We need a monitor nozzle that throws water or foam and dry chemical powder at the same time, for refinery and airport fire crews. Powder knocks a fuel fire down fast but won't fly far by itself, so the water has to carry it. Both agents are opened and shut at their supplies, so the nozzle needn't shut anything off. Plan on 500 a year and a factory cost of about $1,200.

It screws onto a monitor with a 2.5 in NH male thread (77.9 mm, 7.5 threads an inch). The powder hose has a 1.5 in NH male (50.5 mm, 9 threads an inch). Neither the nozzle nor the hose should have to spin while someone connects them. Water normally arrives at 5.2 bar but can reach 10.3, and the pressure walls need a factor of three on yield there. Powder comes on nitrogen at up to 7 bar. The crew picks 1,136, 1,893 or 2,839 L/min at 5.2 bar. The foam proportioner relies on that, so never under the setting and at most 10% over. There must also be a way to flush out 5 mm grit. The water goes from a straight stream to a fog of at least 80 degrees in less than half a turn, with no more than 180 N from each gloved hand. The powder jet's area should be adjustable down by at least 30%.

Keep it under 6 kg and 430 mm long, and inside a 320 mm circle as it's worked, so that it clears the monitor's controls. It lives outdoors and gets knocked about. Powder wears whatever it runs through, so the worn part at the outlet must be replaceable with the nozzle still on the monitor.

## Design

## What the flows and pressures ask for

At 5.2 bar, water leaves at √(2 × 520,000 / 1,000) = 32 m/s. The three flows therefore need effective outlet areas of 587, 978 and 1,467 mm².

At 10.3 bar, pressure on the 65 mm bore of the monitor's gasket pulls on the coupling with 1.03 × 3,318 = 3.4 kN. That is an upper bound, because the leaving jet pushes back. The other loads are 7 bar in the powder path and 180 N at each hand.

## Getting both agents onto one axis

| Choice | Taken | Rejected, and why |
|---|---|---|
| Outlets | Powder jet inside a ring of water | Side by side: a 70 mm powder outlet beside a 168 mm water head puts the jets 119 mm apart, so the water can't wrap the powder |
| Powder route | Elbow inside the water body | Outside pipe to the front: 36 mm across, it shades 12% of a 94 mm ring |
| Branch angle | 50 degrees | 30 degrees: at the same length, the hose coupling's inner edge comes to 37 mm from the axis, inside the rear coupling's 53 mm lugs |
| Flow setting | Baffle turned to clicks | Spring-loaded baffle: it holds pressure, not flow, so the proportioner has no fixed setting |
| Baffle drive | Cam grooves, 20 mm a turn | 1.5 mm thread: 5 mm of travel takes 3.3 turns and hides the setting |

The branch ends 165 mm behind the body's front face and the rear coupling at 192 mm, so the powder inlet adds no length.

## A gap that sets the flow

The stem is a trumpet-shaped baffle with a 94 mm rim. It faces a lip of 60 degrees half angle. At low flow under pressure the axial gap is 2.5 mm, or 2.17 mm square to the lip. The area is π × 95.1 × 2.165 = 647 mm². Clicks at 30 and 68 degrees open it to 1,086 and 1,652 mm². The last click, at 90 degrees, gives 6.5 mm for flushing.

At low flow, 0.1 mm of axial error is 4% of the gap. Stem tube, sleeve and tip body therefore each seat on a turned face, and the gap returns after service without adjustment.

## Holding the stem against 4.8 kN

Water pushes on the stem between its rim and its 54 mm bore: 4,650 mm² × 1.03 = 4.8 kN. Up to 0.9 kN more acts on the stem tube itself. Two stainless screws carry the stem's share into the sleeve's grooves.

The groove climbs at 7.3 degrees. With greased friction of about 0.1 (5.7 degrees) the water would turn the stem further open. At each click the thrust therefore draws the screws 0.8 mm forward into a notch. Each nose bears on about 5.3 × 5.3 mm of the notch's front wall: 2,400 / 28 = 86 MPa, against about 240 MPa yield. The price is that flow is changed with the supply shut.

The load continues through the sleeve and tube to the powder elbow. A 7 mm web ties the elbow to the body's shell.

## Stream to fog in 110 degrees

The pattern tip slides on the tip body. A screw in a helical groove of 64 mm lead moves it 64 × 110 / 360 = 19.6 mm. Drawn back, it lets the sheet spread as far as the bumper's mouth allows; run forward, its 127 mm bore catches the sheet and straightens it.

Two O-rings and two nylon drag screws hold the setting by friction. Three 4 mm holes vent and drain the room behind the lip, whose volume changes by 123 cm³ a stroke.

Two grips reach 137 mm from the axis. A 180 N push at a grip's end bends its rod's 10.6 mm neck at 180 × 83 / 117 = 128 MPa.

## Narrowing a jet of abrasive powder

A valve member in the stream would wear. Instead, a soft liner lies inside twelve acetal fingers, and the powder tip's cone squeezes them as it turns. The bore goes from 18 to 14.4 mm. The liner is moulded at 14.4 mm, so it is never pushed into folds; the gas stretches it out to the fingers.

## Couplings that turn alone

Each swivel runs on a ring of 4.76 mm balls, fed in through a hole that a plug closes. The rear ring has 49, so 3.4 kN is about 70 N a ball.

## Materials and processes at 500 a year

Weight rules out bronze. The pattern tip is about 0.29 litres, so bronze would add 1.8 kg to an estimated 5.1 kg.

| Pieces | Material | Process, and what it asks |
|---|---|---|
| Body | A356-T6 | Sand cast on two cores, turned on both axes, hard anodised; even walls, stock on fits |
| Tip body, pattern tip, stem, sleeve, stem tube, powder tip, swivels | 6061-T6 | Turned, milled, hard anodised; grooves and scallops open to the cutter, and both NH threads milled back to a blunt start |
| Rods, cam screws, race plugs | Stainless 303 | Turned from bar; undercuts below heads |
| Barrel with fingers | Acetal | Injection moulded, thread turned; draft, even walls |
| Liner | TPU | Injection moulded |
| Guard, bumper, handgrips | EPDM | Compression moulded; shallow undercuts |
| Gaskets | EPDM | Cut from sheet |
| Detent springs | Stainless 304 | Coiled |

The cost aim decides the body. One casting joins shell, elbow, web and branch, where a built-up body needs each machined and welded. A die-casting tool can't form the closed water room round the elbow.

Balls, O-rings, set screws and nylon drag screws are bought. One ball size serves races and detents.

## Building it from the inside out

1. Pull the guard onto the body; fit the swivels, balls, plugs and gaskets.
2. Screw the stem tube into the elbow's socket.
3. Join tip body and pattern tip with the drive screw, screw them into the body, lock with a dog-point screw and add the drag screws.
4. Add the sleeve, then barrel and liner, then the stem with its balls, springs and screws.
5. Fit the powder tip and its screws, the bumper, rods and grips.

## Check against the brief

| Target | Verdict |
|---|---|
| Three flows, 0 to +10% | To be tested. At an assumed discharge coefficient of 0.95 they are 5 to 7% over; below about 0.91 the low setting falls short, and the lip must be cut further back. The tolerance stack, not yet worked out, may take only 0.1 mm of the low gap |
| 5 mm grit | Met: 5.7 mm before pressure seats the stem, 6.5 mm after |
| Fog 80 degrees or more | To be tested; the bumper's mouth allows 96 |
| Straight stream that carries the powder | Not shown; needs a throw test with both agents |
| Under half a turn | Met: 110 degrees |
| 180 N a hand | To be tested. Estimated 50 N with greased O-rings; dry ones may exceed the limit, and would need deeper grooves |
| Powder area down 30% | To be tested. 1 − (14.4 / 18)² = 36%, but only with gas flowing; without it the liner stays small |
| Factor of three at 10.3 bar | To be proof tested. The thinnest spot in the tip body, 1.7 mm behind the dog-point screw's hole, sees 1.03 × 76 / 3.4 = 23 MPa; the body's 6 mm shell 8.4 MPa. The branch junction needs the test; the elbow and web under 5.7 kN have to be worked out first |
| Powder at 7 bar | Not shown: the fingers, and the liner across their slits, must be calculated and proof tested |
| NH couplings that turn freely | Met for diameter and pitch. Both swivels have the thin first part-turn of thread milled away, because a thread that starts thin can cross when rushed, and a crossed coupling can blow off under pressure. The model shows these threads as plain bores, so the swivels' drawings call for the cut |
| Under 6 kg | To be weighed; estimated 5.1 kg |
| 430 mm long | Met: 384 mm |
| 320 mm circle | Met: 274 mm over the grips |
| Worn part replaced on the monitor | Met: two screws free the powder tip, then barrel and liner unscrew forwards |
| $1,200 | Not costed; served by one casting, stock-turned parts and bought balls, seals and set screws |

Other points stay open. The steel balls will bed into their aluminium races; if the couplings then bind, the races need steel rings. The powder tip sits inside the water ring, so it is set before the water is opened. The buyer has yet to say whether crews can shut the water for this and for the flow. The tip also stands 87 mm ahead of the bumper, so a frontal knock lands on bare metal: it needs a rubber nose ring, which isn't in the model yet. EPDM stands sun and foam but swells in fuel, so the outer rubber must change to a grade that resists both, such as NBR/PVC. Stainless screws in aluminium need a corrosion test, and the cast elbow a powder wear test.

design.py (build123d, millimetres) builds the pieces and their assembly, and ends with product, the parts list, where each made piece names the folder of its shop programs. Its other words: bodies: what moves as one, the first standing still; joins: how the copies of a body hold; joints: a tree, each at 0 in the pose drawn; holds_by: the pair that keeps a setting, or hand, or load; stops: copies that meet at the end of a range; followers: pushed along until they touch; springs: their two ends; order: each copy with the way it comes from, and how far; show: about six seconds of the product at work; stands: false if it is held, hung or bolted down; mounted: what a wall, door or bench holds; bends: pressed aside as the other moves; part_of: the larger machine; yearly: how many are made in a year; spec: the ratings, loads, sizes and flows of such a product.

FILE: design.py
"""Dual-agent monitor nozzle: a ring of water or foam round a central jet of dry chemical."""
from math import radians, tan

from build123d import *

# Round pieces lie along z, front end at z = 0. Angle 0 is underneath, 180 on top.
# A corner of a turned outline is (diameter, z); a third size rounds it, or chamfers it if negative.

# Where the front ends stand along the nozzle
TIP_X, BARREL_X, SLEEVE_X, TUBE_X, STEM_X, LIP_X, BODY_X = -96, -86, -58, -43, -21, 3, 96
PLAY, NECK_PLAY = 0.15, 0.5  # off the shaft: running fits; swivel necks, where only the balls bear
BALL_D, RACE_W = 4.76, 4.9
SLOT_W, SLOT_DEPTH = 2, 1.2  # driver slots
PLUG_THREAD, PLUG_L, DRAG_THREAD, DRAG_L = (8, 1), 4.5, (8, 1.25), 10
BODY_SET, SLEEVE_SET = ((6, 1), 12), ((5, 0.8), 8)  # thread and length of the set screws
DOG_D, DOG_L, SPANNER_HOLE = 4, 3, (6, 3)  # the body set screw's point; holes for a DIN 1810 B pin spanner
# O-rings are (bore, cord, floor of the groove). They, the cams, detents and ball races get PTFE grease.

# Swivels: 2.5 in and 1.5 in NH female (NFPA 1963), for males of 77.9 and 50.5; the male's end squeezes the gasket onto the neck
# Their threads are drawn as plain bores. The thin first part-turn of each is milled away to a blunt start, so that it can't cross
LUG_ANGLES, LUG_ROOT, SWIVEL_GAP = (60, 180, 300), 5.5, 0.5
REAR = dict(d=90, length=37, thread=(78.35, 25.4 / 7.5), minor=73.95, thread_l=19, depth=23.8, seat=81, gasket=(65, 4.8),
            neck=76, bore=63, race=7, balls=49, lug_d=106, lug_w=10, lugs=(8, 35), angles=LUG_ANGLES)
SIDE = dict(d=62, length=28, thread=(50.85, 25.4 / 9), minor=47.2, thread_l=11.9, depth=15.1, seat=52.4, gasket=(40, 3.2),
            neck=48, bore=36, race=6, balls=31, lug_d=74, lug_w=9, lugs=(2, 22), angles=LUG_ANGLES)

# Main body and guard
BODY_D, BODY_WALL, BODY_L, BODY_CONE_Z, BODY_END_D = 110, 6, 154.5, 143, 84
BRANCH_D, BRANCH_ANGLE, BRANCH_Z, BRANCH_L = 58, 50, 59, 100
BRANCH = Pos(0, 0, BRANCH_Z) * Rot(0, BRANCH_ANGLE, 0)
BARREL_D, WATER_D, BODY_THREAD = 90, 76, (85, 1.5)
MOUTH_L, BODY_THREAD_Z, BODY_SET_Z = 18, 31, 6  # the set screw stands on the dry side of the O-ring
POWDER_D, ELBOW_D, ELBOW_R, TAPER_Z = 30, 43, 25, (60, 80)
SOCKET_D, SOCKET_Z, SOCKET_FLOOR = 51, 34, 56
WEB_Z, WEB_L, WEB_T = 60, 38, 7  # the web shares the stem's thrust with the elbow
GUARD_D, GUARD_L = 115, 145
GUARD_STRETCH, GUARD_HOLE = 0.8, 7
BODY_CHAMFER, BODY_ROUND, BRANCH_FILLET, CORE_PRINT = 2, 8, 3, 45

# Stem tube: its rear shoulder is drawn up to the socket's face, and the sleeve to its collar
SLEEVE_D, TUBE_D, TUBE_BORE, PILOT_D, JOURNAL_D = 54, 48, 28, 36.5, 42
NOSE_THREAD, TUBE_THREAD = (36, 1.5), (40, 1.5)
SPIGOT_D, SPIGOT_L = 34, 7  # reaches into the barrel and bears on the liner's flange
TUBE_NOSE, TUBE_COLLAR, TUBE_SEAT, TUBE_TAIL = 42, 59, BODY_X + SOCKET_Z - TUBE_X, 13
TUBE_L = BODY_X + SOCKET_FLOOR - 0.5 - TUBE_X
TUBE_FLATS = (41, 107, 127)  # across the flats, and their ends
TUBE_RING, TUBE_RINGS_Z = (50, 2, 50.5), (46, 51)
SOCKET_RING, SOCKET_RING_Z = (37, 2.5, 38), TUBE_L - 17
TUBE_NECK = (NOSE_THREAD[0] - 2.4, 17, 23)  # the sleeve's set screw bears here, below the thread's root
TUBE_RELIEF = (TUBE_THREAD[0] - 2.2, TUBE_L - TUBE_TAIL, TUBE_L - TUBE_TAIL + 3)
TUBE_FRONT = [(SPIGOT_D - PLAY, 0), (SPIGOT_D - PLAY, SPIGOT_L), (NOSE_THREAD[0], SPIGOT_L + 1), (NOSE_THREAD[0], TUBE_NECK[2] - 1),
              (PILOT_D - PLAY, TUBE_NECK[2] + 1), (PILOT_D - PLAY, TUBE_NOSE), (SLEEVE_D - PLAY, TUBE_NOSE, -0.3), (SLEEVE_D - PLAY, TUBE_COLLAR)]
TUBE_REAR = [(TUBE_D, TUBE_COLLAR + 8), (TUBE_D, TUBE_SEAT, -0.3), (JOURNAL_D - PLAY, TUBE_SEAT),
             (JOURNAL_D - PLAY, TUBE_L - TUBE_TAIL, -0.3), (TUBE_THREAD[0], TUBE_L - TUBE_TAIL), (TUBE_THREAD[0], TUBE_L, -1.2)]
TUBE_FUNNEL = [(TUBE_BORE, TUBE_L - TUBE_TAIL), (POWDER_D + 4, TUBE_L)]  # gathers the powder from the bend

# Stem: the ring gap behind its rim meters the liquid. With its two screws out, it slides off over the sleeve
DISC_D, DISC_Z, RIM_Z, STEM_L, KNOB_Z, HUB_D = 94, 26, 30, 40, 11, 58
STEM_SCREW_Z, DETENT_ANGLES = 10.5, (0, 180)
LAND_W, LAND_ANGLE = 4, 66  # the land runs nearly parallel to the lip
KNOB_D, SCALLOP_D, SCALLOP_AT = (76, 86), 25, 48
SCALLOP_ANGLES = [angle for angle in range(0, 360, 45) if angle not in DETENT_ANGLES]
STEM_COLLAR = dict(d=64, lug_d=KNOB_D[0], lug_w=18, angles=DETENT_ANGLES)  # a boss for each screw
FLARE, LOW_GAP = 60, 2.5  # half angle of the lip; gap along the axis at low flow, under pressure
CLICKS, CLICK_LEAD = (0, 30, 68, 90), 20  # 300, 500, 750 gpm at the working pressure of 5.2 bar, and flush; mm a turn
NOTCH = 0.8  # the water's thrust draws the screws into a notch at each click, which locks the cam
STEM_FRONT = [(KNOB_D[0], 0, -0.5), (KNOB_D[0], KNOB_Z), (KNOB_D[1], DISC_Z), (DISC_D, DISC_Z, -0.5), (DISC_D, RIM_Z)]
STEM_BACK = [(DISC_D, RIM_Z), (DISC_D - 2 * LAND_W, RIM_Z + LAND_W / tan(radians(LAND_ANGLE)), 6),
             (HUB_D, RIM_Z + 3.5, 6), (HUB_D, STEM_L, -0.5)]
STEM_BORE = [(SLEEVE_D, 0, -0.5), (SLEEVE_D, STEM_L - 2), (SLEEVE_D + 1.4, STEM_L)]

# Tip body
LIP_D, LIP_L, TIP_BODY_L = 127, 16, BODY_X + BODY_THREAD_Z - LIP_X
SHOULDER_Z = BODY_X + MOUTH_L - LIP_X
SEAT_Z = STEM_X + RIM_Z + LOW_GAP - NOTCH - PLAY / 2 - LIP_X
LIP_RING, LIP_RINGS_Z = (120, 3, 121.7), (4.5, 11.5)
BODY_RING, BODY_RING_Z = (84, 3, 85), SHOULDER_Z - 4
PATTERN_TURN, PATTERN_LEAD = 110, 64
TIP_BODY_OUTSIDE = [(LIP_D - PLAY, 0, -0.5), (LIP_D - PLAY, LIP_L, -0.5), (BARREL_D - PLAY, LIP_L, 2),
                    (BARREL_D - PLAY, SHOULDER_Z, -0.5), (BODY_THREAD[0], SHOULDER_Z), (BODY_THREAD[0], TIP_BODY_L, -1.2)]
TIP_BODY_BORE = [(DISC_D + 2 * SEAT_Z * tan(radians(FLARE)), 0),
                 (WATER_D, SEAT_Z + (DISC_D - WATER_D) / 2 / tan(radians(FLARE)), 8), (WATER_D, TIP_BODY_L, -1)]
TIP_BODY_RELIEF = (BODY_THREAD[0] - 2.2, SHOULDER_Z, SHOULDER_Z + 3)
# Blind holes as (angle, z, diameter, depth). The spanner's lie bare when the pattern tip is run forward
TIP_BODY_HOLES = [(45, 86, *SPANNER_HOLE), (225, 86, *SPANNER_HOLE),
                  (180, BODY_X + BODY_SET_Z - LIP_X, DOG_D + 0.1, DOG_L)]  # the set screw's is spotted through the body once the thread is tight

# Pattern tip, handles and bumper
BELL_D, BELL_DEPTH, COLLAR_D, PATTERN_L = 140, 40, 110, 95
RIDGE_D, BEAD_SEAT = 136, (133, 7, 17)  # the bumper's bead lies behind the ridge
DRIVE_Z, HANDLE_Z, FLAT_R, DRAG_ANGLES = 58, 81, 54, (90, 270)
VENT_D, VENT_R, VENT_ANGLES = 4, 60, (0, 120, 240)  # vent and drain the room behind the lip; one lies low at each stop
PATTERN_FRONT = [(RIDGE_D, 0, -0.5), (RIDGE_D, BEAD_SEAT[2]), (BELL_D, BEAD_SEAT[2])]
PATTERN_REAR = [(BELL_D, BELL_DEPTH - 1, 3), (COLLAR_D, BELL_DEPTH + 12, 3), (COLLAR_D, PATTERN_L, -1)]
PATTERN_BORE = [(RIDGE_D - 2, 0), (LIP_D, 2, 4), (LIP_D, BELL_DEPTH, 1), (BARREL_D, BELL_DEPTH, -1), (BARREL_D, PATTERN_L, -0.5)]
ROD_D, ROD_L, ROD_THREAD, ROD_STUD = 16, 77, (12, 1), 8.5
ROD_OUTSIDE = [(ROD_THREAD[0], -ROD_STUD, -0.7), (ROD_THREAD[0], 0), (ROD_D, 0, -0.3), (ROD_D, ROD_L, -1.5)]
ROD_RELIEF, ROD_FLATS = (ROD_THREAD[0] - 1.4, -1.6, 0), (13, ROD_L - 8, ROD_L)
ROD_RINGS = [(ROD_D - 1.5, z, z + 4) for z in (40, 49, 58)]  # the grip sinks into these grooves
HANDLE_ANGLES, DRIVE_ANGLE = (180, 0), 180
GRIP_R, GRIP_L, GRIP_D, GRIP_STRETCH, FLUTES, FLUTE_D = 64, 73, (24, 27.5), 0.8, 12, 3.5
BUMPER_D, BUMPER_FRONT, BUMPER_RIM, BUMPER_BACK, BUMPER_STRETCH = 168, -9, 10, 31, 2
BLOCKS, BLOCK_W, BLOCK_D, BLOCK_ROOT_D, BLOCK_CORNER = 16, 16, 163, 156, 6
AXIS_Z = GRIP_R + GRIP_L

# Barrel: each finger is a stiff channel on a thin neck. The powder tip's cone bears on its hump, where the gas load balances
FINGERS, FINGER_D, SLIT_W = 12, 31.8, 1.8
HUMP_D, HUMP_Z, KNEE_Z, NECK_Z, ROOT_Z, WALL, RIB, DRAFT = 34.6, 17, 22, 28, 38, 1.6, 1.4, 0.6
LINER_L, TAPER = TUBE_X - BARREL_X, 2 * tan(radians(DRAFT))
BARREL_L = LINER_L + SPIGOT_L
FLANGE_D, FLANGE_T = 34.5, 3  # of the liner
RECESS_Z = LINER_L - 0.8 * FLANGE_T  # screwed home, the barrel squeezes the flange onto the tube's end by a fifth
BARREL_FINGER = [(FINGER_D, 0), (FINGER_D + TAPER * (HUMP_Z - 4), HUMP_Z - 4), (HUMP_D, HUMP_Z), (HUMP_D + TAPER * (ROOT_Z - HUMP_Z), ROOT_Z, 1)]
COLLAR_BORE = HUMP_D - 2 * WALL + TAPER * (RECESS_Z - HUMP_Z)
RIB_BORE = [(21, 0), (24, KNEE_Z, 4), (30.6, NECK_Z)]

# Liner: moulded at the smallest bore, so it is never pressed into folds. The gas stretches it out to the fingers, 18 across when open
JET_D, LINER_WALL = 14.4, 1.5
LINER_CONE = [(JET_D + 2 * LINER_WALL, 0), (22.4, KNEE_Z, 6), (30, NECK_Z + 1.5, 6)]

# Powder tip and sleeve
TIP_D, TIP_L, TIP_SCREW_Z, NOSE_D, SKIRT_Z, NOSE_BLEND = 70, 63, 50, 44, 30, 50
SQUEEZE, CONE_Z = 10, (21.5, 29)  # half angle and ends of the cone that closes the fingers
CONE_D = [HUMP_D + 2 * (z + TIP_X - BARREL_X - HUMP_Z) * tan(radians(SQUEEZE)) for z in CONE_Z]
TIP_OUTSIDE = [(NOSE_D, 0, 1), (TIP_D, SKIRT_Z, NOSE_BLEND), (TIP_D, TIP_L, -1)]
TIP_BORE = [(NOSE_D - 4, 0), (CONE_D[0], 4), *zip(CONE_D, CONE_Z), (SLEEVE_D, SKIRT_Z + 2), (SLEEVE_D, TIP_L, -0.5)]
SLEEVE_L = TUBE_X + TUBE_NOSE - SLEEVE_X
SLEEVE_SHOULDER, SLEEVE_PILOT = BARREL_X + BARREL_L - SLEEVE_X, TUBE_X + TUBE_NECK[1] - SLEEVE_X  # the barrel screws in from the front
SLEEVE_RELIEF = (TUBE_THREAD[0] + 0.4, SLEEVE_SHOULDER - 3, SLEEVE_SHOULDER)
SLEEVE_SET_Z, SLEEVE_SET_ANGLE = TUBE_X + sum(TUBE_NECK[1:]) / 2 - SLEEVE_X, 220
SLEEVE_HOLES = [(45, 18, *SPANNER_HOLE)]
SLEEVE_OUTSIDE = [(SLEEVE_D - PLAY, 0, -1), (SLEEVE_D - PLAY, SLEEVE_L, -0.5)]
SLEEVE_BORE = [(TUBE_THREAD[0], 0), (TUBE_THREAD[0], SLEEVE_SHOULDER), (NOSE_THREAD[0], SLEEVE_SHOULDER), (NOSE_THREAD[0], SLEEVE_PILOT),
               (PILOT_D, SLEEVE_PILOT), (PILOT_D, SLEEVE_L, -0.7)]

# Cams: width of the round-bottomed groove, radius of its centre line, start along its piece, mm a turn, degrees
PATTERN_CAM = dict(w=8, r=BARREL_D / 2, z=DRIVE_Z - LIP_X, lead=PATTERN_LEAD, turn=PATTERN_TURN)
STEM_CAM = dict(w=10, r=25, z=STEM_X + STEM_SCREW_Z - SLEEVE_X, lead=CLICK_LEAD, turn=CLICKS[-1])
TIP_CAM = dict(w=8, r=26, z=TIP_X + TIP_SCREW_Z - SLEEVE_X, lead=-CLICK_LEAD, turn=CLICKS[-1])

# Cam screws: radius of the seat and of the bore that they stand in, head as (diameter, height, chamfer), length of the nose past its centre.
# The stem's carry the water's thrust; their thread differs, so that the tip's can't take their place
STEM_SCREW = dict(cam=STEM_CAM, thread=(12, 1), seat=37, bore=SLEEVE_D / 2, head=(14, 3.5, 1.5), nose=3.4, detent=True)
TIP_SCREW = dict(cam=TIP_CAM, thread=(10, 0.75), seat=32.5, bore=SLEEVE_D / 2, head=(12.5, 2.5, 0.7), nose=2.4, detent=True)  # sunk in the tip
DRIVE_SCREW = dict(cam=PATTERN_CAM, thread=(10, 0.75), seat=FLAT_R, bore=BARREL_D / 2, head=(12.5, 4, 0.7), nose=2.8, detent=False)
SPOT_PLAY = 0.5  # round a head
COLLAR_SEATS = [*[(a, HANDLE_Z, ROD_THREAD, ROD_D + 1) for a in HANDLE_ANGLES],
                (DRIVE_ANGLE, DRIVE_Z, DRIVE_SCREW["thread"], DRIVE_SCREW["head"][0] + SPOT_PLAY)]

# Detents: the ball leaves its dimple at about 30 degrees, so it doesn't wedge when dry
DIMPLE_D, DIMPLE_DEPTH = 5, 0.35
SPRING_D, SPRING_WIRE, SPRING_L, POCKET_D = 4.6, 0.7, 7, 4.9
SPRING_RISE = (BALL_D**2 - (SPRING_D - 2 * SPRING_WIRE) ** 2) ** 0.5 / 2  # from the ball's centre to the spring's end
UP, DOWN = (Align.CENTER, Align.CENTER, Align.MIN), (Align.CENTER, Align.CENTER, Align.MAX)


def outline(corners):
    """Half of the section of a turned shape."""
    with BuildSketch() as half:
        with BuildLine():
            Polyline([(c[0] / 2, c[1]) for c in corners], close=True)
        make_face()
        for d, z, size in (c for c in corners if len(c) == 3):
            corner = half.vertices().sort_by_distance((d / 2, z, 0))[0]
            fillet(corner, size) if size > 0 else chamfer(corner, -size)
    return Plane.XZ * half.sketch


def band(d1, d2, z1, z2):
    return outline([(d1, z1), (d2, z1), (d2, z2), (d1, z2)])


def ring_groove(ring, z):
    """Floor diameter and flanks of the groove for an O-ring on a shaft."""
    _, cord, floor = ring
    return floor, z - cord / 1.5, z + cord / 1.5


def radial(angle, r, z):
    """A place round the axis, with its own z pointing outward."""
    return Rot(0, 0, angle) * Pos(r, 0, z) * Rot(0, 90, 0)


def spanner_flats(across, z1, z2):
    with BuildPart() as flats:
        with Locations([radial(angle, across / 2, (z1 + z2) / 2) for angle in (0, 180)]):
            Box(z2 - z1, across, across, align=UP)
    return flats.part


def blind_holes(holes, d):
    """Drilled toward the axis from a round of diameter d."""
    with BuildPart() as drills:
        for angle, z, hole_d, depth in holes:
            with Locations(radial(angle, d / 2 - depth, z)):
                Cylinder(hole_d / 2, depth + 1, align=UP)
                Cone(0, hole_d / 2, 0.3 * hole_d, align=DOWN)
    return drills.part


def cam_place(cam, r, angle, turn):
    """Where a cam screw stands after turning clockwise, as seen from the inlet."""
    return radial(angle - turn, r, cam["z"] - cam["lead"] * turn / 360)


def cam_section(w):
    """A groove's section, about its centre line: round below it, with straight flanks above."""
    with BuildSketch() as section:
        Circle(w / 2)
        Rectangle(w, w / 2, align=(Align.CENTER, Align.MIN))
    return Plane.XZ * section.sketch


def cam_plunge(w, arc=360):
    """The same section, turned about the screw's axis."""
    with BuildPart() as plunge:
        revolve(split(cam_section(w), Plane.YZ, mode=Mode.PRIVATE), revolution_arc=arc)
    return plunge.part


def cam_groove(cam, angle):
    lead = cam["lead"]
    path = Edge.make_helix(abs(lead), abs(lead) * cam["turn"] / 360, cam["r"], lefthand=lead < 0)
    path = Rot(0, 0, angle) * Pos(0, 0, cam["z"]) * Rot(180 * (lead > 0), 0, 0) * path
    ends = []
    for end, way in ((0, -1), (1, 1)):
        outward = Vector((path @ end).X, (path @ end).Y)
        ends.append(Plane(path @ end, x_dir=(path % end * way).cross(outward), z_dir=outward))
    cap = cam_plunge(cam["w"], 180)
    with BuildPart() as groove:
        sweep(ends[0] * cam_section(cam["w"]), path, is_frenet=True)
        with Locations(ends):
            add(cap)
    return groove.part


def notch_place(angle, turn):
    return Pos(0, 0, -NOTCH) * cam_place(STEM_CAM, STEM_CAM["r"], angle, turn)


def dimple_r(cam, d=DIMPLE_D):
    """Radius to the centre of a ball of diameter d that lies in a dimple."""
    return cam["r"] - cam["w"] / 2 - DIMPLE_DEPTH + d / 2


def race(s):
    with BuildSketch(Plane.XZ) as section:
        with Locations((s["neck"] / 2, s["race"])):
            Circle(RACE_W / 2)
    return section.sketch


def neck(s):
    """The outside of the neck that swivel s runs on, measured from the swivel's front face."""
    return [(s["neck"] - NECK_PLAY, -SWIVEL_GAP), (s["neck"] - NECK_PLAY, s["length"] - s["depth"], -0.5)]


REAR_SEAT = Pos(0, 0, BODY_L + SWIVEL_GAP)
SIDE_SEAT = BRANCH * Pos(0, 0, BRANCH_L + SWIVEL_GAP)
BODY_BORE = [(BARREL_D + 2, 0), (BARREL_D + 2, BODY_SET_Z + 3.2), (BARREL_D, BODY_SET_Z + 5.5),
             (BARREL_D, MOUTH_L), (BODY_THREAD[0], MOUTH_L)]
SOCKET_BORE = [(JOURNAL_D + 1.8, SOCKET_Z), (JOURNAL_D, SOCKET_Z + 2), (JOURNAL_D, SOCKET_FLOOR - TUBE_TAIL + 1),
               (TUBE_THREAD[0], SOCKET_FLOOR - TUBE_TAIL + 2), (TUBE_THREAD[0], SOCKET_FLOOR)]
SOCKET_RELIEF = (TUBE_THREAD[0] + 0.4, SOCKET_FLOOR - 2.5, SOCKET_FLOOR)


def elbow(d, front, end):
    """A round bend from the nozzle's axis into the branch."""
    with BuildPart() as bend:
        with BuildLine():
            FilletPolyline((0, 0, front), (0, 0, BRANCH_Z), (BRANCH * Pos(0, 0, end)).position, radius=ELBOW_R)
        with BuildSketch(Plane.XY.offset(front)):
            Circle(d / 2)
        sweep()
    return bend.part


def body_outside():
    with BuildPart() as outside:
        revolve(Rot(0, 0, 180) * outline([(0, 0), (BODY_D, 0, -BODY_CHAMFER), (BODY_D, BODY_CONE_Z, BODY_ROUND), (BODY_END_D, BODY_L), (0, BODY_L)]))
        with Locations(BRANCH):
            Cylinder(BRANCH_D / 2, BRANCH_L, align=UP)
        fillet(outside.edges().filter_by(GeomType.BSPLINE), BRANCH_FILLET)
    return outside.part


def water_room(stock=0):
    """The cored room round the powder elbow."""
    room_d, mouth_d = BODY_D - 2 * BODY_WALL, BODY_THREAD[0] - 2 * stock
    with BuildPart() as room:
        revolve(Rot(0, 0, 90) * outline([
            (0, -CORE_PRINT), (mouth_d, -CORE_PRINT), (mouth_d, BODY_THREAD_Z - stock), (room_d, BODY_THREAD_Z + (room_d - BODY_THREAD[0]) / 2, 6),
            (room_d, BODY_CONE_Z - 4, 8), (REAR["bore"], BODY_L, 6), (REAR["bore"], BODY_L + CORE_PRINT), (0, BODY_L + CORE_PRINT)]))
        add(elbow(ELBOW_D, SOCKET_Z, BRANCH_L), mode=Mode.SUBTRACT)
        fillet(room.edges().filter_by(GeomType.BSPLINE), BRANCH_FILLET)
        revolve(outline([(0, SOCKET_Z - stock), (SOCKET_D, SOCKET_Z - stock * 0.7), (SOCKET_D, SOCKET_FLOOR + 2, 6),
                         (POWDER_D, SOCKET_FLOOR + 13), (0, SOCKET_FLOOR + 13)]), mode=Mode.SUBTRACT)
        with BuildSketch(Plane.YZ), Locations((0, WEB_Z)):
            SlotOverall(WEB_L, WEB_T, rotation=90)
        extrude(amount=-BODY_D, mode=Mode.SUBTRACT)
        fillet(room.edges(Select.NEW), BRANCH_FILLET)
    return room.part


def powder_room():
    """The cored powder passage."""
    with BuildPart() as room:
        add(elbow(POWDER_D, 0, TAPER_Z[0]))
        revolve(BRANCH * outline([(0, TAPER_Z[0]), *zip((POWDER_D, SIDE["bore"]), TAPER_Z),
                                  (SIDE["bore"], BRANCH_L + CORE_PRINT), (0, BRANCH_L + CORE_PRINT)]), Axis(BRANCH))
    return room.part

def make_body():
    with BuildPart() as body:
        add(body_outside())
        for seat, s in ((REAR_SEAT, REAR), (SIDE_SEAT, SIDE)):
            revolve(seat * outline([(0, -SWIVEL_GAP), *neck(s), (0, s["length"] - s["depth"])]), Axis(seat))
            revolve(seat * race(s), Axis(seat), mode=Mode.SUBTRACT)
        add(water_room(), mode=Mode.SUBTRACT)
        add(powder_room(), mode=Mode.SUBTRACT)
        revolve(outline([(0, 0), *BODY_BORE, (0, MOUTH_L)]), mode=Mode.SUBTRACT)
        revolve(outline([(0, SOCKET_Z), *SOCKET_BORE, (0, SOCKET_FLOOR)]), mode=Mode.SUBTRACT)
        revolve(band(0, *SOCKET_RELIEF), mode=Mode.SUBTRACT)
        with Locations(radial(180, WATER_D / 2, BODY_SET_Z)):
            Cylinder(BODY_SET[0][0] / 2, BODY_D, align=UP, mode=Mode.SUBTRACT)
    return body.part


def make_guard():
    bore = BODY_D - GUARD_STRETCH
    lip_d = bore - 2 * BODY_CHAMFER  # a lip hooks over each end of the body
    with BuildPart() as guard:
        revolve(outline([(lip_d, 0), (COLLAR_D, 0), (GUARD_D, 3.5, 1), (GUARD_D, GUARD_L, 3),
                         (lip_d, GUARD_L), (bore, GUARD_L - 4), (bore, BODY_CHAMFER)]))
        with BuildSketch(Plane(BRANCH)):  # the notch for the branch is open to the rear
            with Locations((-BRANCH_D, 0)):
                SlotCenterToCenter(2 * BRANCH_D, BRANCH_D + 4)
        notch = extrude(amount=BODY_L, mode=Mode.PRIVATE)
        add(split(notch, Plane.YZ, mode=Mode.PRIVATE), mode=Mode.SUBTRACT)
        with Locations(radial(180, WATER_D / 2, BODY_SET_Z)):
            Cylinder(GUARD_HOLE / 2, BODY_D, align=UP, mode=Mode.SUBTRACT)
    return guard.part


def swivel_outside(s):
    front, back = s["lugs"]
    return [(s["d"], 0, -0.5), (s["d"], front), (s["lug_d"], front + 4, 2), (s["lug_d"], back - 1, 2), (s["d"], back), (s["d"], s["length"], -1)]


def swivel_bore(s):
    recess = s["length"] - s["thread_l"]
    return [(s["neck"], 0, -0.5), (s["neck"], recess - 1), (s["thread"][0], recess - 1), (s["thread"][0], s["length"], -0.5)]


def gasket_recess(s):
    return s["seat"], s["length"] - s["depth"] - 1.2, s["length"] - s["thread_l"]


def lug_outline(s):
    r = s["d"] / 2 + 0.05  # the cutter stays just off the turned ring
    with BuildSketch() as lugs:
        Circle(r)
        with PolarLocations(r, len(s["angles"]), s["angles"][0]):
            Rectangle(s["lug_d"] - s["d"] + 2, s["lug_w"])
        fillet([v for v in lugs.vertices() if Vector(v).length < r + 1 and abs(v.Y) > 1], LUG_ROOT)
    return lugs.sketch


def round_the_lugs(s, length):
    with BuildPart() as waste:
        with BuildSketch():
            Circle(s["lug_d"])
            add(lug_outline(s), mode=Mode.SUBTRACT)
        extrude(amount=length)
    return waste.part


def make_swivel(s):
    with BuildPart() as swivel:
        revolve(outline(swivel_outside(s) + swivel_bore(s)[::-1]))
        add(round_the_lugs(s, s["length"]), mode=Mode.SUBTRACT)
        revolve(band(0, *gasket_recess(s)), mode=Mode.SUBTRACT)
        revolve(race(s), mode=Mode.SUBTRACT)
        with Locations(radial(0, s["d"] / 2, s["race"])):
            Hole(PLUG_THREAD[0] / 2, s["d"] / 4)
    return swivel.part


def make_rear_swivel():
    return make_swivel(REAR)


def make_side_swivel():
    return make_swivel(SIDE)


def make_gasket(s):
    with BuildPart() as gasket:
        with BuildSketch():
            Circle(s["seat"] / 2)
            Circle(s["gasket"][0] / 2, mode=Mode.SUBTRACT)
        extrude(amount=s["gasket"][1])
    return gasket.part


def make_rear_gasket():
    return make_gasket(REAR)


def make_side_gasket():
    return make_gasket(SIDE)


def make_stem_tube():
    with BuildPart() as tube:
        revolve(outline([(TUBE_BORE, 0), *TUBE_FRONT, *TUBE_REAR, *TUBE_FUNNEL[::-1]]))
        for groove in [TUBE_NECK, TUBE_RELIEF, ring_groove(SOCKET_RING, SOCKET_RING_Z)] + [ring_groove(TUBE_RING, z) for z in TUBE_RINGS_Z]:
            revolve(band(SLEEVE_D, *groove), mode=Mode.SUBTRACT)
        add(spanner_flats(*TUBE_FLATS), mode=Mode.SUBTRACT)
    return tube.part


def make_tip_body():
    with BuildPart() as tip:
        revolve(outline(TIP_BODY_OUTSIDE + TIP_BODY_BORE[::-1]))
        for groove in [TIP_BODY_RELIEF, ring_groove(BODY_RING, BODY_RING_Z)] + [ring_groove(LIP_RING, z) for z in LIP_RINGS_Z]:
            revolve(band(LIP_D, *groove), mode=Mode.SUBTRACT)
        add(cam_groove(PATTERN_CAM, DRIVE_ANGLE), mode=Mode.SUBTRACT)
        add(blind_holes(TIP_BODY_HOLES, BARREL_D - PLAY), mode=Mode.SUBTRACT)
    return tip.part


def vent_places():
    """In the floor of the bell, looking forward."""
    return [Rot(0, 0, angle) * Pos(VENT_R, 0, BELL_DEPTH) * Rot(180, 0, 0) for angle in VENT_ANGLES]


def make_pattern_tip():
    with BuildPart() as tip:
        revolve(outline(PATTERN_FRONT + PATTERN_REAR + PATTERN_BORE[::-1]))
        revolve(band(BELL_D, *BEAD_SEAT), mode=Mode.SUBTRACT)
        for angle, z, size, spot_d in COLLAR_SEATS:
            with Locations(radial(angle, FLAT_R, z)):
                Hole(size[0] / 2, FLAT_R / 2)
                Cylinder(spot_d / 2, BELL_D, align=UP, mode=Mode.SUBTRACT)
        with Locations([radial(angle, COLLAR_D / 2, HANDLE_Z) for angle in DRAG_ANGLES]):
            Hole(DRAG_THREAD[0] / 2, FLAT_R / 2)
        with Locations(vent_places()):
            Cylinder(VENT_D / 2, BELL_DEPTH, align=DOWN, mode=Mode.SUBTRACT)
    return tip.part


def make_bumper():
    bore, bead_d, bead_front, bead_back = BELL_D - BUMPER_STRETCH, BEAD_SEAT[0] - BUMPER_STRETCH, *BEAD_SEAT[1:]
    with BuildPart() as bumper:
        revolve(outline([(RIDGE_D, 0), (BUMPER_D - 12, BUMPER_FRONT, 2), (BUMPER_D, BUMPER_FRONT, 4), (BUMPER_D, BUMPER_RIM, 1),
                         (BLOCK_ROOT_D, BUMPER_RIM), (BLOCK_ROOT_D, BUMPER_BACK, 1), (bore, BUMPER_BACK, -1),
                         (bore, bead_back), (bead_d, bead_back, -2), (bead_d, bead_front), (RIDGE_D, bead_front)]))
        with BuildPart(mode=Mode.PRIVATE) as block:
            revolve(Rot(0, 0, -180 / BLOCKS) * band(BELL_D + 4, BLOCK_D, BUMPER_RIM - 2, BUMPER_BACK), revolution_arc=360 / BLOCKS)
            with BuildSketch(Plane.YZ):
                RectangleRounded(BLOCK_W, 2 * (BUMPER_BACK - 1), BLOCK_CORNER)
            extrude(amount=BLOCK_D, mode=Mode.INTERSECT)
            crown = block.faces().sort_by(Axis.X)[-1]
            fillet(crown.edges().sort_by(Axis.Z)[1:], 2.5)
        with PolarLocations(0, BLOCKS, -90 / BLOCKS):
            add(block.part)
    return bumper.part


def make_handle_rod():
    with BuildPart() as rod:
        revolve(outline([(0, -ROD_STUD), *ROD_OUTSIDE, (0, ROD_L)]))
        for groove in [ROD_RELIEF, *ROD_RINGS]:
            revolve(band(ROD_D, *groove), mode=Mode.SUBTRACT)
        add(spanner_flats(*ROD_FLATS), mode=Mode.SUBTRACT)
    return rod.part


def make_handgrip():
    bore, depth = ROD_D - GRIP_STRETCH, FLAT_R + ROD_L - GRIP_R
    with BuildPart() as grip:
        revolve(outline([(bore, 0), (GRIP_D[0], 0, 1), (GRIP_D[1], GRIP_L, 2), (0, GRIP_L), (0, depth), (bore, depth)]))
        with BuildSketch(Plane.XY.offset(-1), mode=Mode.PRIVATE) as flute:
            with Locations((GRIP_D[0] / 2 + 0.4, 0)):
                Circle(FLUTE_D / 2)
        cutter = extrude(flute.sketch, GRIP_L + 2, dir=((GRIP_D[1] - GRIP_D[0]) / 2, 0, GRIP_L), mode=Mode.PRIVATE)
        with PolarLocations(0, FLUTES):
            add(cutter, mode=Mode.SUBTRACT)
    return grip.part


def detent_holes(s, z):
    with BuildPart() as holes:
        with Locations([radial(angle, s["seat"], z) for angle in DETENT_ANGLES]):
            Cylinder(s["thread"][0] / 2, s["seat"])
            Cylinder((s["head"][0] + SPOT_PLAY) / 2, TIP_D, align=UP)
    return holes.part


def make_stem():
    with BuildPart() as stem:
        revolve(outline(STEM_FRONT + STEM_BACK[1:] + STEM_BORE[::-1]))
        add(round_the_lugs(STEM_COLLAR, KNOB_Z), mode=Mode.SUBTRACT)
        with Locations([Rot(0, 0, angle) * Pos(SCALLOP_AT, 0) for angle in SCALLOP_ANGLES]):
            Cylinder(SCALLOP_D / 2, DISC_Z, align=UP, mode=Mode.SUBTRACT)
        add(detent_holes(STEM_SCREW, STEM_SCREW_Z), mode=Mode.SUBTRACT)
    return stem.part


def make_sleeve():
    notch = cam_plunge(STEM_CAM["w"])
    with BuildPart() as sleeve:
        revolve(outline(SLEEVE_OUTSIDE + SLEEVE_BORE[::-1]))
        revolve(band(0, *SLEEVE_RELIEF), mode=Mode.SUBTRACT)
        for angle in DETENT_ANGLES:
            for cam in (STEM_CAM, TIP_CAM):
                add(cam_groove(cam, angle), mode=Mode.SUBTRACT)
                with Locations([cam_place(cam, dimple_r(cam), angle, turn) for turn in CLICKS]):
                    Sphere(DIMPLE_D / 2, rotation=(0, 90, 0), mode=Mode.SUBTRACT)
            with Locations([notch_place(angle, turn) for turn in CLICKS]):
                add(notch, mode=Mode.SUBTRACT)
        add(blind_holes(SLEEVE_HOLES, SLEEVE_D - PLAY), mode=Mode.SUBTRACT)
        with Locations(radial(SLEEVE_SET_ANGLE, SLEEVE_D / 2, SLEEVE_SET_Z)):
            Hole(SLEEVE_SET[0][0] / 2, SLEEVE_D / 4)
    return sleeve.part


def make_powder_tip():
    with BuildPart() as tip:
        revolve(outline(TIP_OUTSIDE + TIP_BORE[::-1]))
        add(detent_holes(TIP_SCREW, TIP_SCREW_Z), mode=Mode.SUBTRACT)
    return tip.part


def between_fingers(width, length):
    with BuildPart() as blades:
        with BuildSketch(), Locations((FINGER_D / 2, 0)):
            Rectangle(FINGER_D / 2, width)
        extrude(amount=length, taper=DRAFT)
        fillet(blades.edges().group_by(Axis.Z)[-1].filter_by(Axis.X), 0.45)
    return [Rot(0, 0, (k + 0.5) * 360 / FINGERS) * blades.part for k in range(FINGERS)]


def barrel_core():
    """Leaves each finger a channel, whose two ribs carry the liner and end at the neck."""
    wall = [(d - 2 * WALL, z + 0.3) for d, z in BARREL_FINGER[1:3]]
    with BuildPart() as core:
        revolve(outline([(0, WALL), (FINGER_D - 2 * WALL, WALL, 0.6), *wall, (COLLAR_BORE, RECESS_Z),
                         (FLANGE_D + 0.3, RECESS_Z), (FLANGE_D + 0.5, BARREL_L), (0, BARREL_L)]))
        add(between_fingers(SLIT_W + 2 * RIB, NECK_Z), mode=Mode.SUBTRACT)
        revolve(outline([(0, 0), *RIB_BORE, (0, NECK_Z)]))
    return core.part


def make_barrel():
    with BuildPart() as barrel:
        revolve(outline([(0, 0), *BARREL_FINGER, (TUBE_THREAD[0], ROOT_Z), (TUBE_THREAD[0], BARREL_L, -0.9), (0, BARREL_L)]))
        add(barrel_core(), mode=Mode.SUBTRACT)
        add(between_fingers(SLIT_W, ROOT_Z - 1), mode=Mode.SUBTRACT)
    return barrel.part


def make_liner():
    flange_z = LINER_L - FLANGE_T
    bore = [(d - 2 * LINER_WALL, *rest) for d, *rest in LINER_CONE]
    with BuildPart() as liner:
        revolve(outline([*LINER_CONE, (COLLAR_BORE, flange_z), (FLANGE_D, flange_z), (FLANGE_D, LINER_L), (TUBE_BORE, LINER_L), *bore[::-1]]))
    return liner.part


def cam_screw_outside(s):
    """From the centre of the nose to the top of the head, whose underside is z = 0."""
    (head_d, head, edge), pin_d, thread_z = s["head"], s["cam"]["w"] - PLAY, s["bore"] + 0.4 - s["seat"]
    return [(pin_d, s["cam"]["r"] - s["seat"]), (pin_d, thread_z), (s["thread"][0], thread_z, -0.5), (s["thread"][0], 0), (head_d, 0), (head_d, head, -edge)]


def undercut(s):
    d, pitch = s["thread"]
    return d - 1.5 * pitch, -1.6 * pitch, 0


def pocket_floor(s):
    return dimple_r(s["cam"], BALL_D) + SPRING_RISE + SPRING_L - s["seat"]


def make_cam_screw(s):
    outside, (head_d, head, _) = cam_screw_outside(s), s["head"]
    pin_d, centre = outside[0]
    with BuildPart() as screw:
        revolve(outline([(0, centre), *outside, (0, head)]))
        with Locations((0, 0, centre)):
            Sphere(pin_d / 2, arc_size2=0, align=DOWN)
        split(bisect_by=Plane.XY.offset(centre - s["nose"]))
        revolve(band(head_d, *undercut(s)), mode=Mode.SUBTRACT)
        if s["detent"]:
            revolve(band(0, POCKET_D, centre - s["nose"], pocket_floor(s)), mode=Mode.SUBTRACT)
        with Locations((0, 0, head)):
            Box(head_d + 1, SLOT_W, 2 * SLOT_DEPTH, mode=Mode.SUBTRACT)
    return screw.part


def make_stem_screw():
    return make_cam_screw(STEM_SCREW)


def make_tip_screw():
    return make_cam_screw(TIP_SCREW)


def make_drive_screw():
    return make_cam_screw(DRIVE_SCREW)


def make_spring():
    with BuildPart() as spring:
        revolve(band(SPRING_D - 2 * SPRING_WIRE, SPRING_D, 0, SPRING_L))
    return spring.part

def make_slotted_screw(size, length, slot_w, slot_depth):
    """Standing on its tip."""
    with BuildPart() as screw:
        revolve(outline([(0, 0), (size[0], 0, -0.7), (size[0], length, -0.7), (0, length)]))
        with Locations((0, 0, length)):
            Box(size[0] + 1, slot_w, slot_depth, align=DOWN, mode=Mode.SUBTRACT)
    return screw.part


def make_race_plug():
    return make_slotted_screw(PLUG_THREAD, PLUG_L, SLOT_W, SLOT_DEPTH)


def make_set_screw(size, length, dog=0):
    """ISO 4026, or DIN 915 with a dog point of that length."""
    with BuildPart() as screw:
        revolve(outline([(0, dog - length), (size[0], dog - length, -0.6), (size[0], 0), (0, 0)]))
        if dog:
            Cylinder(DOG_D / 2, length, align=DOWN)
        with BuildSketch():
            RegularPolygon(size[0] / 4, 6, major_radius=False)
        extrude(amount=-0.4 * length, mode=Mode.SUBTRACT)
    return screw.part


def make_o_ring(size):
    """Stretched onto the floor of its groove."""
    _, cord, floor = size
    with BuildPart() as ring:
        Torus((floor + cord) / 2, cord / 2)
    return ring.part


def at(x):
    """A place on the nozzle's axis."""
    return Pos(x, 0, AXIS_Z) * Rot(0, 90, 0)


def ball_angles(s):
    """Round the race from the loading hole, the farthest ball first."""
    return sorted((360 * (k - s["balls"] // 2) / s["balls"] for k in range(s["balls"])), key=lambda a: -abs(a))


REAR_AT = at(BODY_X) * REAR_SEAT * Rot(0, 0, 270)
SIDE_AT = at(BODY_X) * SIDE_SEAT * Rot(0, 0, -12)
SWIVELS = ((REAR_AT, REAR), (SIDE_AT, SIDE))
DETENTS = [at(x) * radial(angle, 0, z) for x, z in ((STEM_X, STEM_SCREW_Z), (TIP_X, TIP_SCREW_Z)) for angle in DETENT_ANGLES]
BALLS_R = [dimple_r(cam, BALL_D) for cam in (STEM_CAM, TIP_CAM) for _ in DETENT_ANGLES]
HANDLES = [at(0) * radial(angle, 0, HANDLE_Z) for angle in HANDLE_ANGLES]
SLEEVE_SET_AT = at(SLEEVE_X) * radial(SLEEVE_SET_ANGLE, TUBE_NECK[0] / 2 + SLEEVE_SET[1], SLEEVE_SET_Z)

if __name__ == "__main__":
    ball, spring, rod, grip = Sphere(BALL_D / 2), make_spring(), make_handle_rod(), make_handgrip()
    stem_screw, tip_screw, plug, drag = make_stem_screw(), make_tip_screw(), make_race_plug(), make_slotted_screw(DRAG_THREAD, DRAG_L, 1.2, 2.5)
    tube_ring, lip_ring = make_o_ring(TUBE_RING), make_o_ring(LIP_RING)
    assembly = Compound(children=[
        at(BODY_X) * make_body(),  # Body-1
        at(BODY_X) * make_guard(),  # Guard-1
        REAR_AT * make_rear_swivel(),  # Rear swivel-1
        SIDE_AT * make_side_swivel(),  # Side swivel-1
        REAR_AT * Pos(0, 0, REAR["length"] - REAR["depth"]) * make_rear_gasket(),  # Rear gasket-1
        SIDE_AT * Pos(0, 0, SIDE["length"] - SIDE["depth"]) * make_side_gasket(),  # Side gasket-1
        *[place * radial(a, s["neck"] / 2, s["race"]) * ball for place, s in SWIVELS for a in ball_angles(s)],  # Race ball
        *[place * radial(0, (s["neck"] + RACE_W) / 2, s["race"]) * plug for place, s in SWIVELS],  # Race plug
        at(TUBE_X) * make_stem_tube(),  # Stem tube-1
        *[at(TUBE_X + z) * tube_ring for z in TUBE_RINGS_Z],  # Tube O-ring
        at(TUBE_X + SOCKET_RING_Z) * make_o_ring(SOCKET_RING),  # Socket O-ring-1
        at(LIP_X) * make_tip_body(),  # Tip body-1
        *[at(LIP_X + z) * lip_ring for z in LIP_RINGS_Z],  # Lip O-ring
        at(LIP_X + BODY_RING_Z) * make_o_ring(BODY_RING),  # Body O-ring-1
        at(BODY_X) * radial(180, (BARREL_D - PLAY) / 2 - DOG_L + BODY_SET[1], BODY_SET_Z) * make_set_screw(*BODY_SET, DOG_L),  # Body set screw-1
        SLEEVE_SET_AT * make_set_screw(*SLEEVE_SET),  # Sleeve set screw-1
        at(0) * make_pattern_tip(),  # Pattern tip-1
        at(0) * make_bumper(),  # Bumper-1
        at(0) * radial(DRIVE_ANGLE, FLAT_R, DRIVE_Z) * make_drive_screw(),  # Drive screw-1
        *[at(0) * radial(a, (BARREL_D - PLAY) / 2, HANDLE_Z) * drag for a in DRAG_ANGLES],  # Drag screw
        *[place * Pos(0, 0, FLAT_R) * rod for place in HANDLES],  # Handle rod
        *[place * Pos(0, 0, GRIP_R) * grip for place in HANDLES],  # Handgrip
        at(STEM_X) * make_stem(),  # Stem-1
        at(SLEEVE_X) * make_sleeve(),  # Sleeve-1
        at(BARREL_X) * make_barrel(),  # Barrel-1
        at(BARREL_X) * make_liner(),  # Liner-1
        at(TIP_X) * make_powder_tip(),  # Powder tip-1
        *[place * Pos(0, 0, STEM_SCREW["seat"]) * stem_screw for place in DETENTS[:2]],  # Stem screw
        *[place * Pos(0, 0, TIP_SCREW["seat"]) * tip_screw for place in DETENTS[2:]],  # Tip screw
        *[place * Pos(0, 0, r) * ball for place, r in zip(DETENTS, BALLS_R)],  # Detent ball
        *[place * Pos(0, 0, r + SPRING_RISE) * spring for place, r in zip(DETENTS, BALLS_R)],  # Detent spring
    ])


def made(folder, material, finish, *threads, **more):
    return {"folder": folder, "material": material, "finish": finish, "threads": list(threads), **more}


def thread(male, size, z1, z2, place=Location()):
    return {"male": male, "d": size[0], "pitch": size[1], "from": point(place, z1), "to": point(place, z2)}


def detent_threads(s, z):
    return [thread(False, s["thread"], s["bore"], s["seat"], radial(angle, 0, z)) for angle in DETENT_ANGLES]


def point(place, z=0):
    return list((place * Pos(0, 0, z)).position)


def way(place):
    return list(place.z_axis.direction)


def copies(name, count):
    return [f"{name}-{k + 1}" for k in range(count)]


def put(names, side, travel, **more):
    return {"put": names if isinstance(names, list) else [names], "from": side, "travel": travel, **more}


def swivel_steps(name, place, s, first_ball, plug):
    hole = way(place * radial(0, 0, 0))
    return [put(f"{name} swivel-1", way(place), 30),
            *[put(f"Race ball-{first_ball + k}", hole, 20, **({"turn": {"at": point(place), "axis": way(place), "angle": -a}} if a else {}))
              for k, a in enumerate(ball_angles(s))],
            put(plug, hole, 15), put(f"{name} gasket-1", way(place), 40)]


def detent_steps(k, screw):
    return [put(name, way(DETENTS[k]), 30) for name in (f"Detent ball-{k + 1}", f"Detent spring-{k + 1}", screw)]


ALLOY, STAINLESS, BLACK, GREY = "aluminium 6061-T6", "stainless steel 303", "#161618 anodised aluminium", "#333337 anodised aluminium"
FORWARD, BACK, ON_AXIS = [-1, 0, 0], [1, 0, 0], [0, 0, AXIS_Z]
DETENT_ON = ("stem", "stem", "powder tip", "powder tip")
product = {
    "name": "Dual-agent firefighting nozzle",
    "yearly": 500,
    "pieces": {
        "Body": made("body", "aluminium A356", BLACK,  # the foundry heat treats it to T6
                     thread(False, BODY_THREAD, MOUTH_L, BODY_THREAD_Z), thread(False, TUBE_THREAD, SOCKET_BORE[-2][1], SOCKET_RELIEF[1])),
        "Guard": made("guard", "rubber EPDM", "black rubber"),
        **{name: made(name.lower().replace(" ", "_"), ALLOY, BLACK, thread(False, PLUG_THREAD, s["neck"] / 2, s["d"] / 2, radial(0, 0, s["race"])))
           for name, s in (("Rear swivel", REAR), ("Side swivel", SIDE))},
        "Rear gasket": made("rear_gasket", "rubber EPDM", "black rubber"),
        "Side gasket": made("side_gasket", "rubber EPDM", "black rubber"),
        "Stem tube": made("stem_tube", ALLOY, GREY, thread(True, NOSE_THREAD, SPIGOT_L, TUBE_NECK[1]), thread(True, TUBE_THREAD, TUBE_RELIEF[2], TUBE_L)),
        "Tip body": made("tip_body", ALLOY, GREY, thread(True, BODY_THREAD, TIP_BODY_RELIEF[2], TIP_BODY_L)),
        "Pattern tip": made("pattern_tip", ALLOY, GREY, *[thread(False, size, BARREL_D / 2, FLAT_R, radial(a, 0, z)) for a, z, size, _ in COLLAR_SEATS]),
        "Bumper": made("bumper", "rubber EPDM", "#e3c81e rubber"),
        "Handle rod": made("handle_rod", STAINLESS, "stainless steel", thread(True, ROD_THREAD, -ROD_STUD, ROD_RELIEF[1])),
        "Handgrip": made("handgrip", "rubber EPDM", "black rubber"),
        "Stem": made("stem", ALLOY, GREY, *detent_threads(STEM_SCREW, STEM_SCREW_Z)),
        "Sleeve": made("sleeve", ALLOY, GREY, thread(False, TUBE_THREAD, 0, SLEEVE_RELIEF[1]), thread(False, NOSE_THREAD, SLEEVE_SHOULDER, SLEEVE_PILOT)),
        "Powder tip": made("powder_tip", ALLOY, BLACK, *detent_threads(TIP_SCREW, TIP_SCREW_Z)),
        "Barrel": made("barrel", "acetal (POM)", "light grey plastic", thread(True, TUBE_THREAD, ROOT_Z, BARREL_L), flexible=True),
        "Liner": made("liner", "TPU", "black rubber"),  # a soft grade of 60 Shore A
        **{name: made(name.lower().replace(" ", "_"), STAINLESS, "stainless steel", thread(True, s["thread"], cam_screw_outside(s)[2][1], undercut(s)[1]))
           for name, s in (("Stem screw", STEM_SCREW), ("Tip screw", TIP_SCREW), ("Drive screw", DRIVE_SCREW))},
        "Race plug": made("race_plug", STAINLESS, "stainless steel", thread(True, PLUG_THREAD, 0, PLUG_L)),
        "Detent spring": made("detent_spring", "stainless steel 304", "stainless steel"),
        **{name: {"bought": f"BALL {BALL_D}", "material": "stainless steel 316"} for name in ("Race ball", "Detent ball")},
        "Sleeve set screw": {"bought": f"ISO4026 M{SLEEVE_SET[0][0]}x{SLEEVE_SET[1]}", "material": "stainless steel 304"},
        "Body set screw": {"bought": f"DIN 915 dog-point set screw M{BODY_SET[0][0]}x{BODY_SET[1]}", "material": "stainless steel 304",
                           "finish": "stainless steel", "grams": 1.7, "threads": [thread(True, BODY_SET[0], 0, DOG_L - BODY_SET[1])]},
        "Drag screw": {"bought": f"DIN 551 slotted set screw M8x{DRAG_L}, nylon", "material": "PA6", "finish": "white plastic", "grams": 0.5,
                       "threads": [thread(True, DRAG_THREAD, DRAG_L, 0)]},
        **{name: {"bought": "ORING {}x{}".format(*ring), "material": "rubber NBR"}
           for name, ring in (("Tube O-ring", TUBE_RING), ("Socket O-ring", SOCKET_RING), ("Lip O-ring", LIP_RING), ("Body O-ring", BODY_RING))},
    },
    "bodies": {
        "frame": ["Body-1"],  # the race balls stand with it, though they roll
        "pattern tip": ["Pattern tip-1", "Bumper-1", "Drive screw-1", *copies("Drag screw", 2), *copies("Handle rod", 2), *copies("Handgrip", 2)],
        "stem": ["Stem-1", *copies("Stem screw", 2), "Detent spring-1", "Detent spring-2"],
        "powder tip": ["Powder tip-1", *copies("Tip screw", 2), "Detent spring-3", "Detent spring-4"],
        "rear swivel": ["Rear swivel-1", "Race plug-1", "Rear gasket-1"],
        "side swivel": ["Side swivel-1", "Race plug-2", "Side gasket-1"],
        **{f"ball {k}": [f"Detent ball-{k}"] for k in (1, 2, 3, 4)},
    },
    "joins": [["Guard-1", "Body-1", "snap"], ["Bumper-1", "Pattern tip-1", "snap"],
              ["Race plug-1", "Rear swivel-1", "glue"], ["Race plug-2", "Side swivel-1", "glue"],  # thread-locker
              # Rods, drive screw, stem tube and sleeve are drawn up to a face and get thread-locker too
              ["Rear gasket-1", "Rear swivel-1", "snap"], ["Side gasket-1", "Side swivel-1", "snap"],
              ["Handgrip-1", "Handle rod-1", "press"], ["Handgrip-2", "Handle rod-2", "press"]],
    "joints": [
        {"name": "pattern", "type": "screw", "on": "frame", "moves": "pattern tip", "at": ON_AXIS, "axis": FORWARD, "pitch": PATTERN_LEAD,
         "range": [0, PATTERN_TURN], "holds_by": ["Lip O-ring-1", "Pattern tip-1"]},  # both lip O-rings and both drag screws
        {"name": "flow", "type": "screw", "on": "frame", "moves": "stem", "at": ON_AXIS, "axis": FORWARD, "pitch": CLICK_LEAD,
         "range": [0, CLICKS[-1]], "holds_by": ["Detent ball-1", "Sleeve-1"]},  # when dry; under pressure the notches hold it
        {"name": "powder", "type": "screw", "on": "frame", "moves": "powder tip", "at": ON_AXIS, "axis": FORWARD, "pitch": -CLICK_LEAD,
         "range": [0, CLICKS[-1]], "holds_by": ["Detent ball-3", "Sleeve-1"]},  # and the fingers' friction in the cone
        *[{"name": name, "type": "hinge", "on": "frame", "moves": name, "at": point(place), "axis": way(place)}
          for name, place in (("rear swivel", REAR_AT), ("side swivel", SIDE_AT))],  # free until tightened on the gasket
        *[{"name": f"detent {k + 1}", "type": "slide", "on": DETENT_ON[k], "moves": f"ball {k + 1}", "at": point(place, BALLS_R[k]), "axis": way(place),
           "range": [0, 1]} for k, place in enumerate(DETENTS)],
    ],
    "stops": [{"joint": joint, "at": angle, "between": pair} for joint, end, pair in (
        ("pattern", PATTERN_TURN, ["Drive screw-1", "Tip body-1"]), ("flow", CLICKS[-1], ["Stem screw-1", "Sleeve-1"]),
        ("powder", CLICKS[-1], ["Tip screw-1", "Sleeve-1"])) for angle in (0, end)],
    "followers": [{"joint": f"detent {k}", "between": [f"Detent ball-{k}", "Sleeve-1"], "toward": -1} for k in (1, 2, 3, 4)],
    "springs": [{"copy": f"Detent spring-{k + 1}", "from": [f"ball {k + 1}", point(place, BALLS_R[k] + SPRING_RISE)],
                 "to": [DETENT_ON[k], point(place, BALLS_R[k] + SPRING_RISE + SPRING_L)]} for k, place in enumerate(DETENTS)],
    "bends": [["Barrel-1", "Powder tip-1"]],  # the cone moves each hump in by 0.9, and the finger's end by 1.8
    "order": [  # threaded pieces are screwed along their straight moves
        {"put": ["Body-1"]}, put("Guard-1", FORWARD, 150),
        *swivel_steps("Rear", REAR_AT, REAR, 1, "Race plug-1"),
        *swivel_steps("Side", SIDE_AT, SIDE, REAR["balls"] + 1, "Race plug-2"),
        {"group": "tube", "steps": [{"put": ["Stem tube-1"]}, put("Socket O-ring-1", BACK, 30), put("Tube O-ring-2", FORWARD, 60), put("Tube O-ring-1", FORWARD, 50)]},
        put("@tube", FORWARD, 60),
        {"group": "head", "steps": [{"put": ["Tip body-1"]}, put("Lip O-ring-2", BACK, 120), put("Lip O-ring-1", FORWARD, 20), put("Pattern tip-1", BACK, 130),
                                    put("Body O-ring-1", BACK, 30), put("Drive screw-1", [0, 0, 1], 30)]},
        put("@head", FORWARD, 180), put("Body set screw-1", [0, 0, 1], 25),
        put("Drag screw-1", [0, 1, 0], 20), put("Drag screw-2", [0, -1, 0], 20),
        put("Sleeve-1", FORWARD, 50), put("Sleeve set screw-1", way(SLEEVE_SET_AT), 20),
        {"group": "jet", "steps": [{"put": ["Barrel-1"]}, put("Liner-1", BACK, 60)]},
        put("@jet", FORWARD, 30), put("Stem-1", FORWARD, 120),
        *detent_steps(0, "Stem screw-1"), *detent_steps(1, "Stem screw-2"),
        put("Powder tip-1", FORWARD, 70), *detent_steps(2, "Tip screw-1"), *detent_steps(3, "Tip screw-2"),
        put("Bumper-1", FORWARD, 140),
        *[put(f"{name}-{k + 1}", way(place), 80) for k, place in enumerate(HANDLES) for name in ("Handle rod", "Handgrip")],
    ],
    "show": [{"move": {"side swivel": 360}, "seconds": 1}, {"move": {"flow": CLICKS[2]}, "seconds": 1},
             {"move": {"powder": CLICKS[-1]}, "seconds": 1},
             {"move": {"pattern": PATTERN_TURN}, "seconds": 1.5}, {"move": {"pattern": 0, "powder": 0, "flow": 0}, "seconds": 1.5}],
    "stands": False, "mounted": ["Rear swivel-1"], "part_of": "fire monitor",
    "spec": {  # 10.3 bar is the pressure limit; 5720 N is the thrust at that limit on the stem and the tube's collar together
        "flows": [{"of": "water", "bar": 10.3, "in": point(REAR_AT, 5), "out": point(at(STEM_X) * radial(90, DISC_D / 2 - 2, RIM_Z + 2))},
                  {"of": "nitrogen and dry powder", "bar": 7, "in": point(SIDE_AT, 5), "out": point(at(BARREL_X), 2), "bore": 14}],
        "loads": [{"in": "Body-1", "bar": 10.3}, {"in": "Tip body-1", "bar": 10.3}, {"on": "Tip body-1", "newtons": 2900, "way": BACK},
                  {"on": "Stem-1", "newtons": 5720, "way": FORWARD, "at": point(at(STEM_X), RIM_Z)}, {"on": "Handgrip-1", "newtons": 180, "way": [0, 1, 0]}],
    },
}
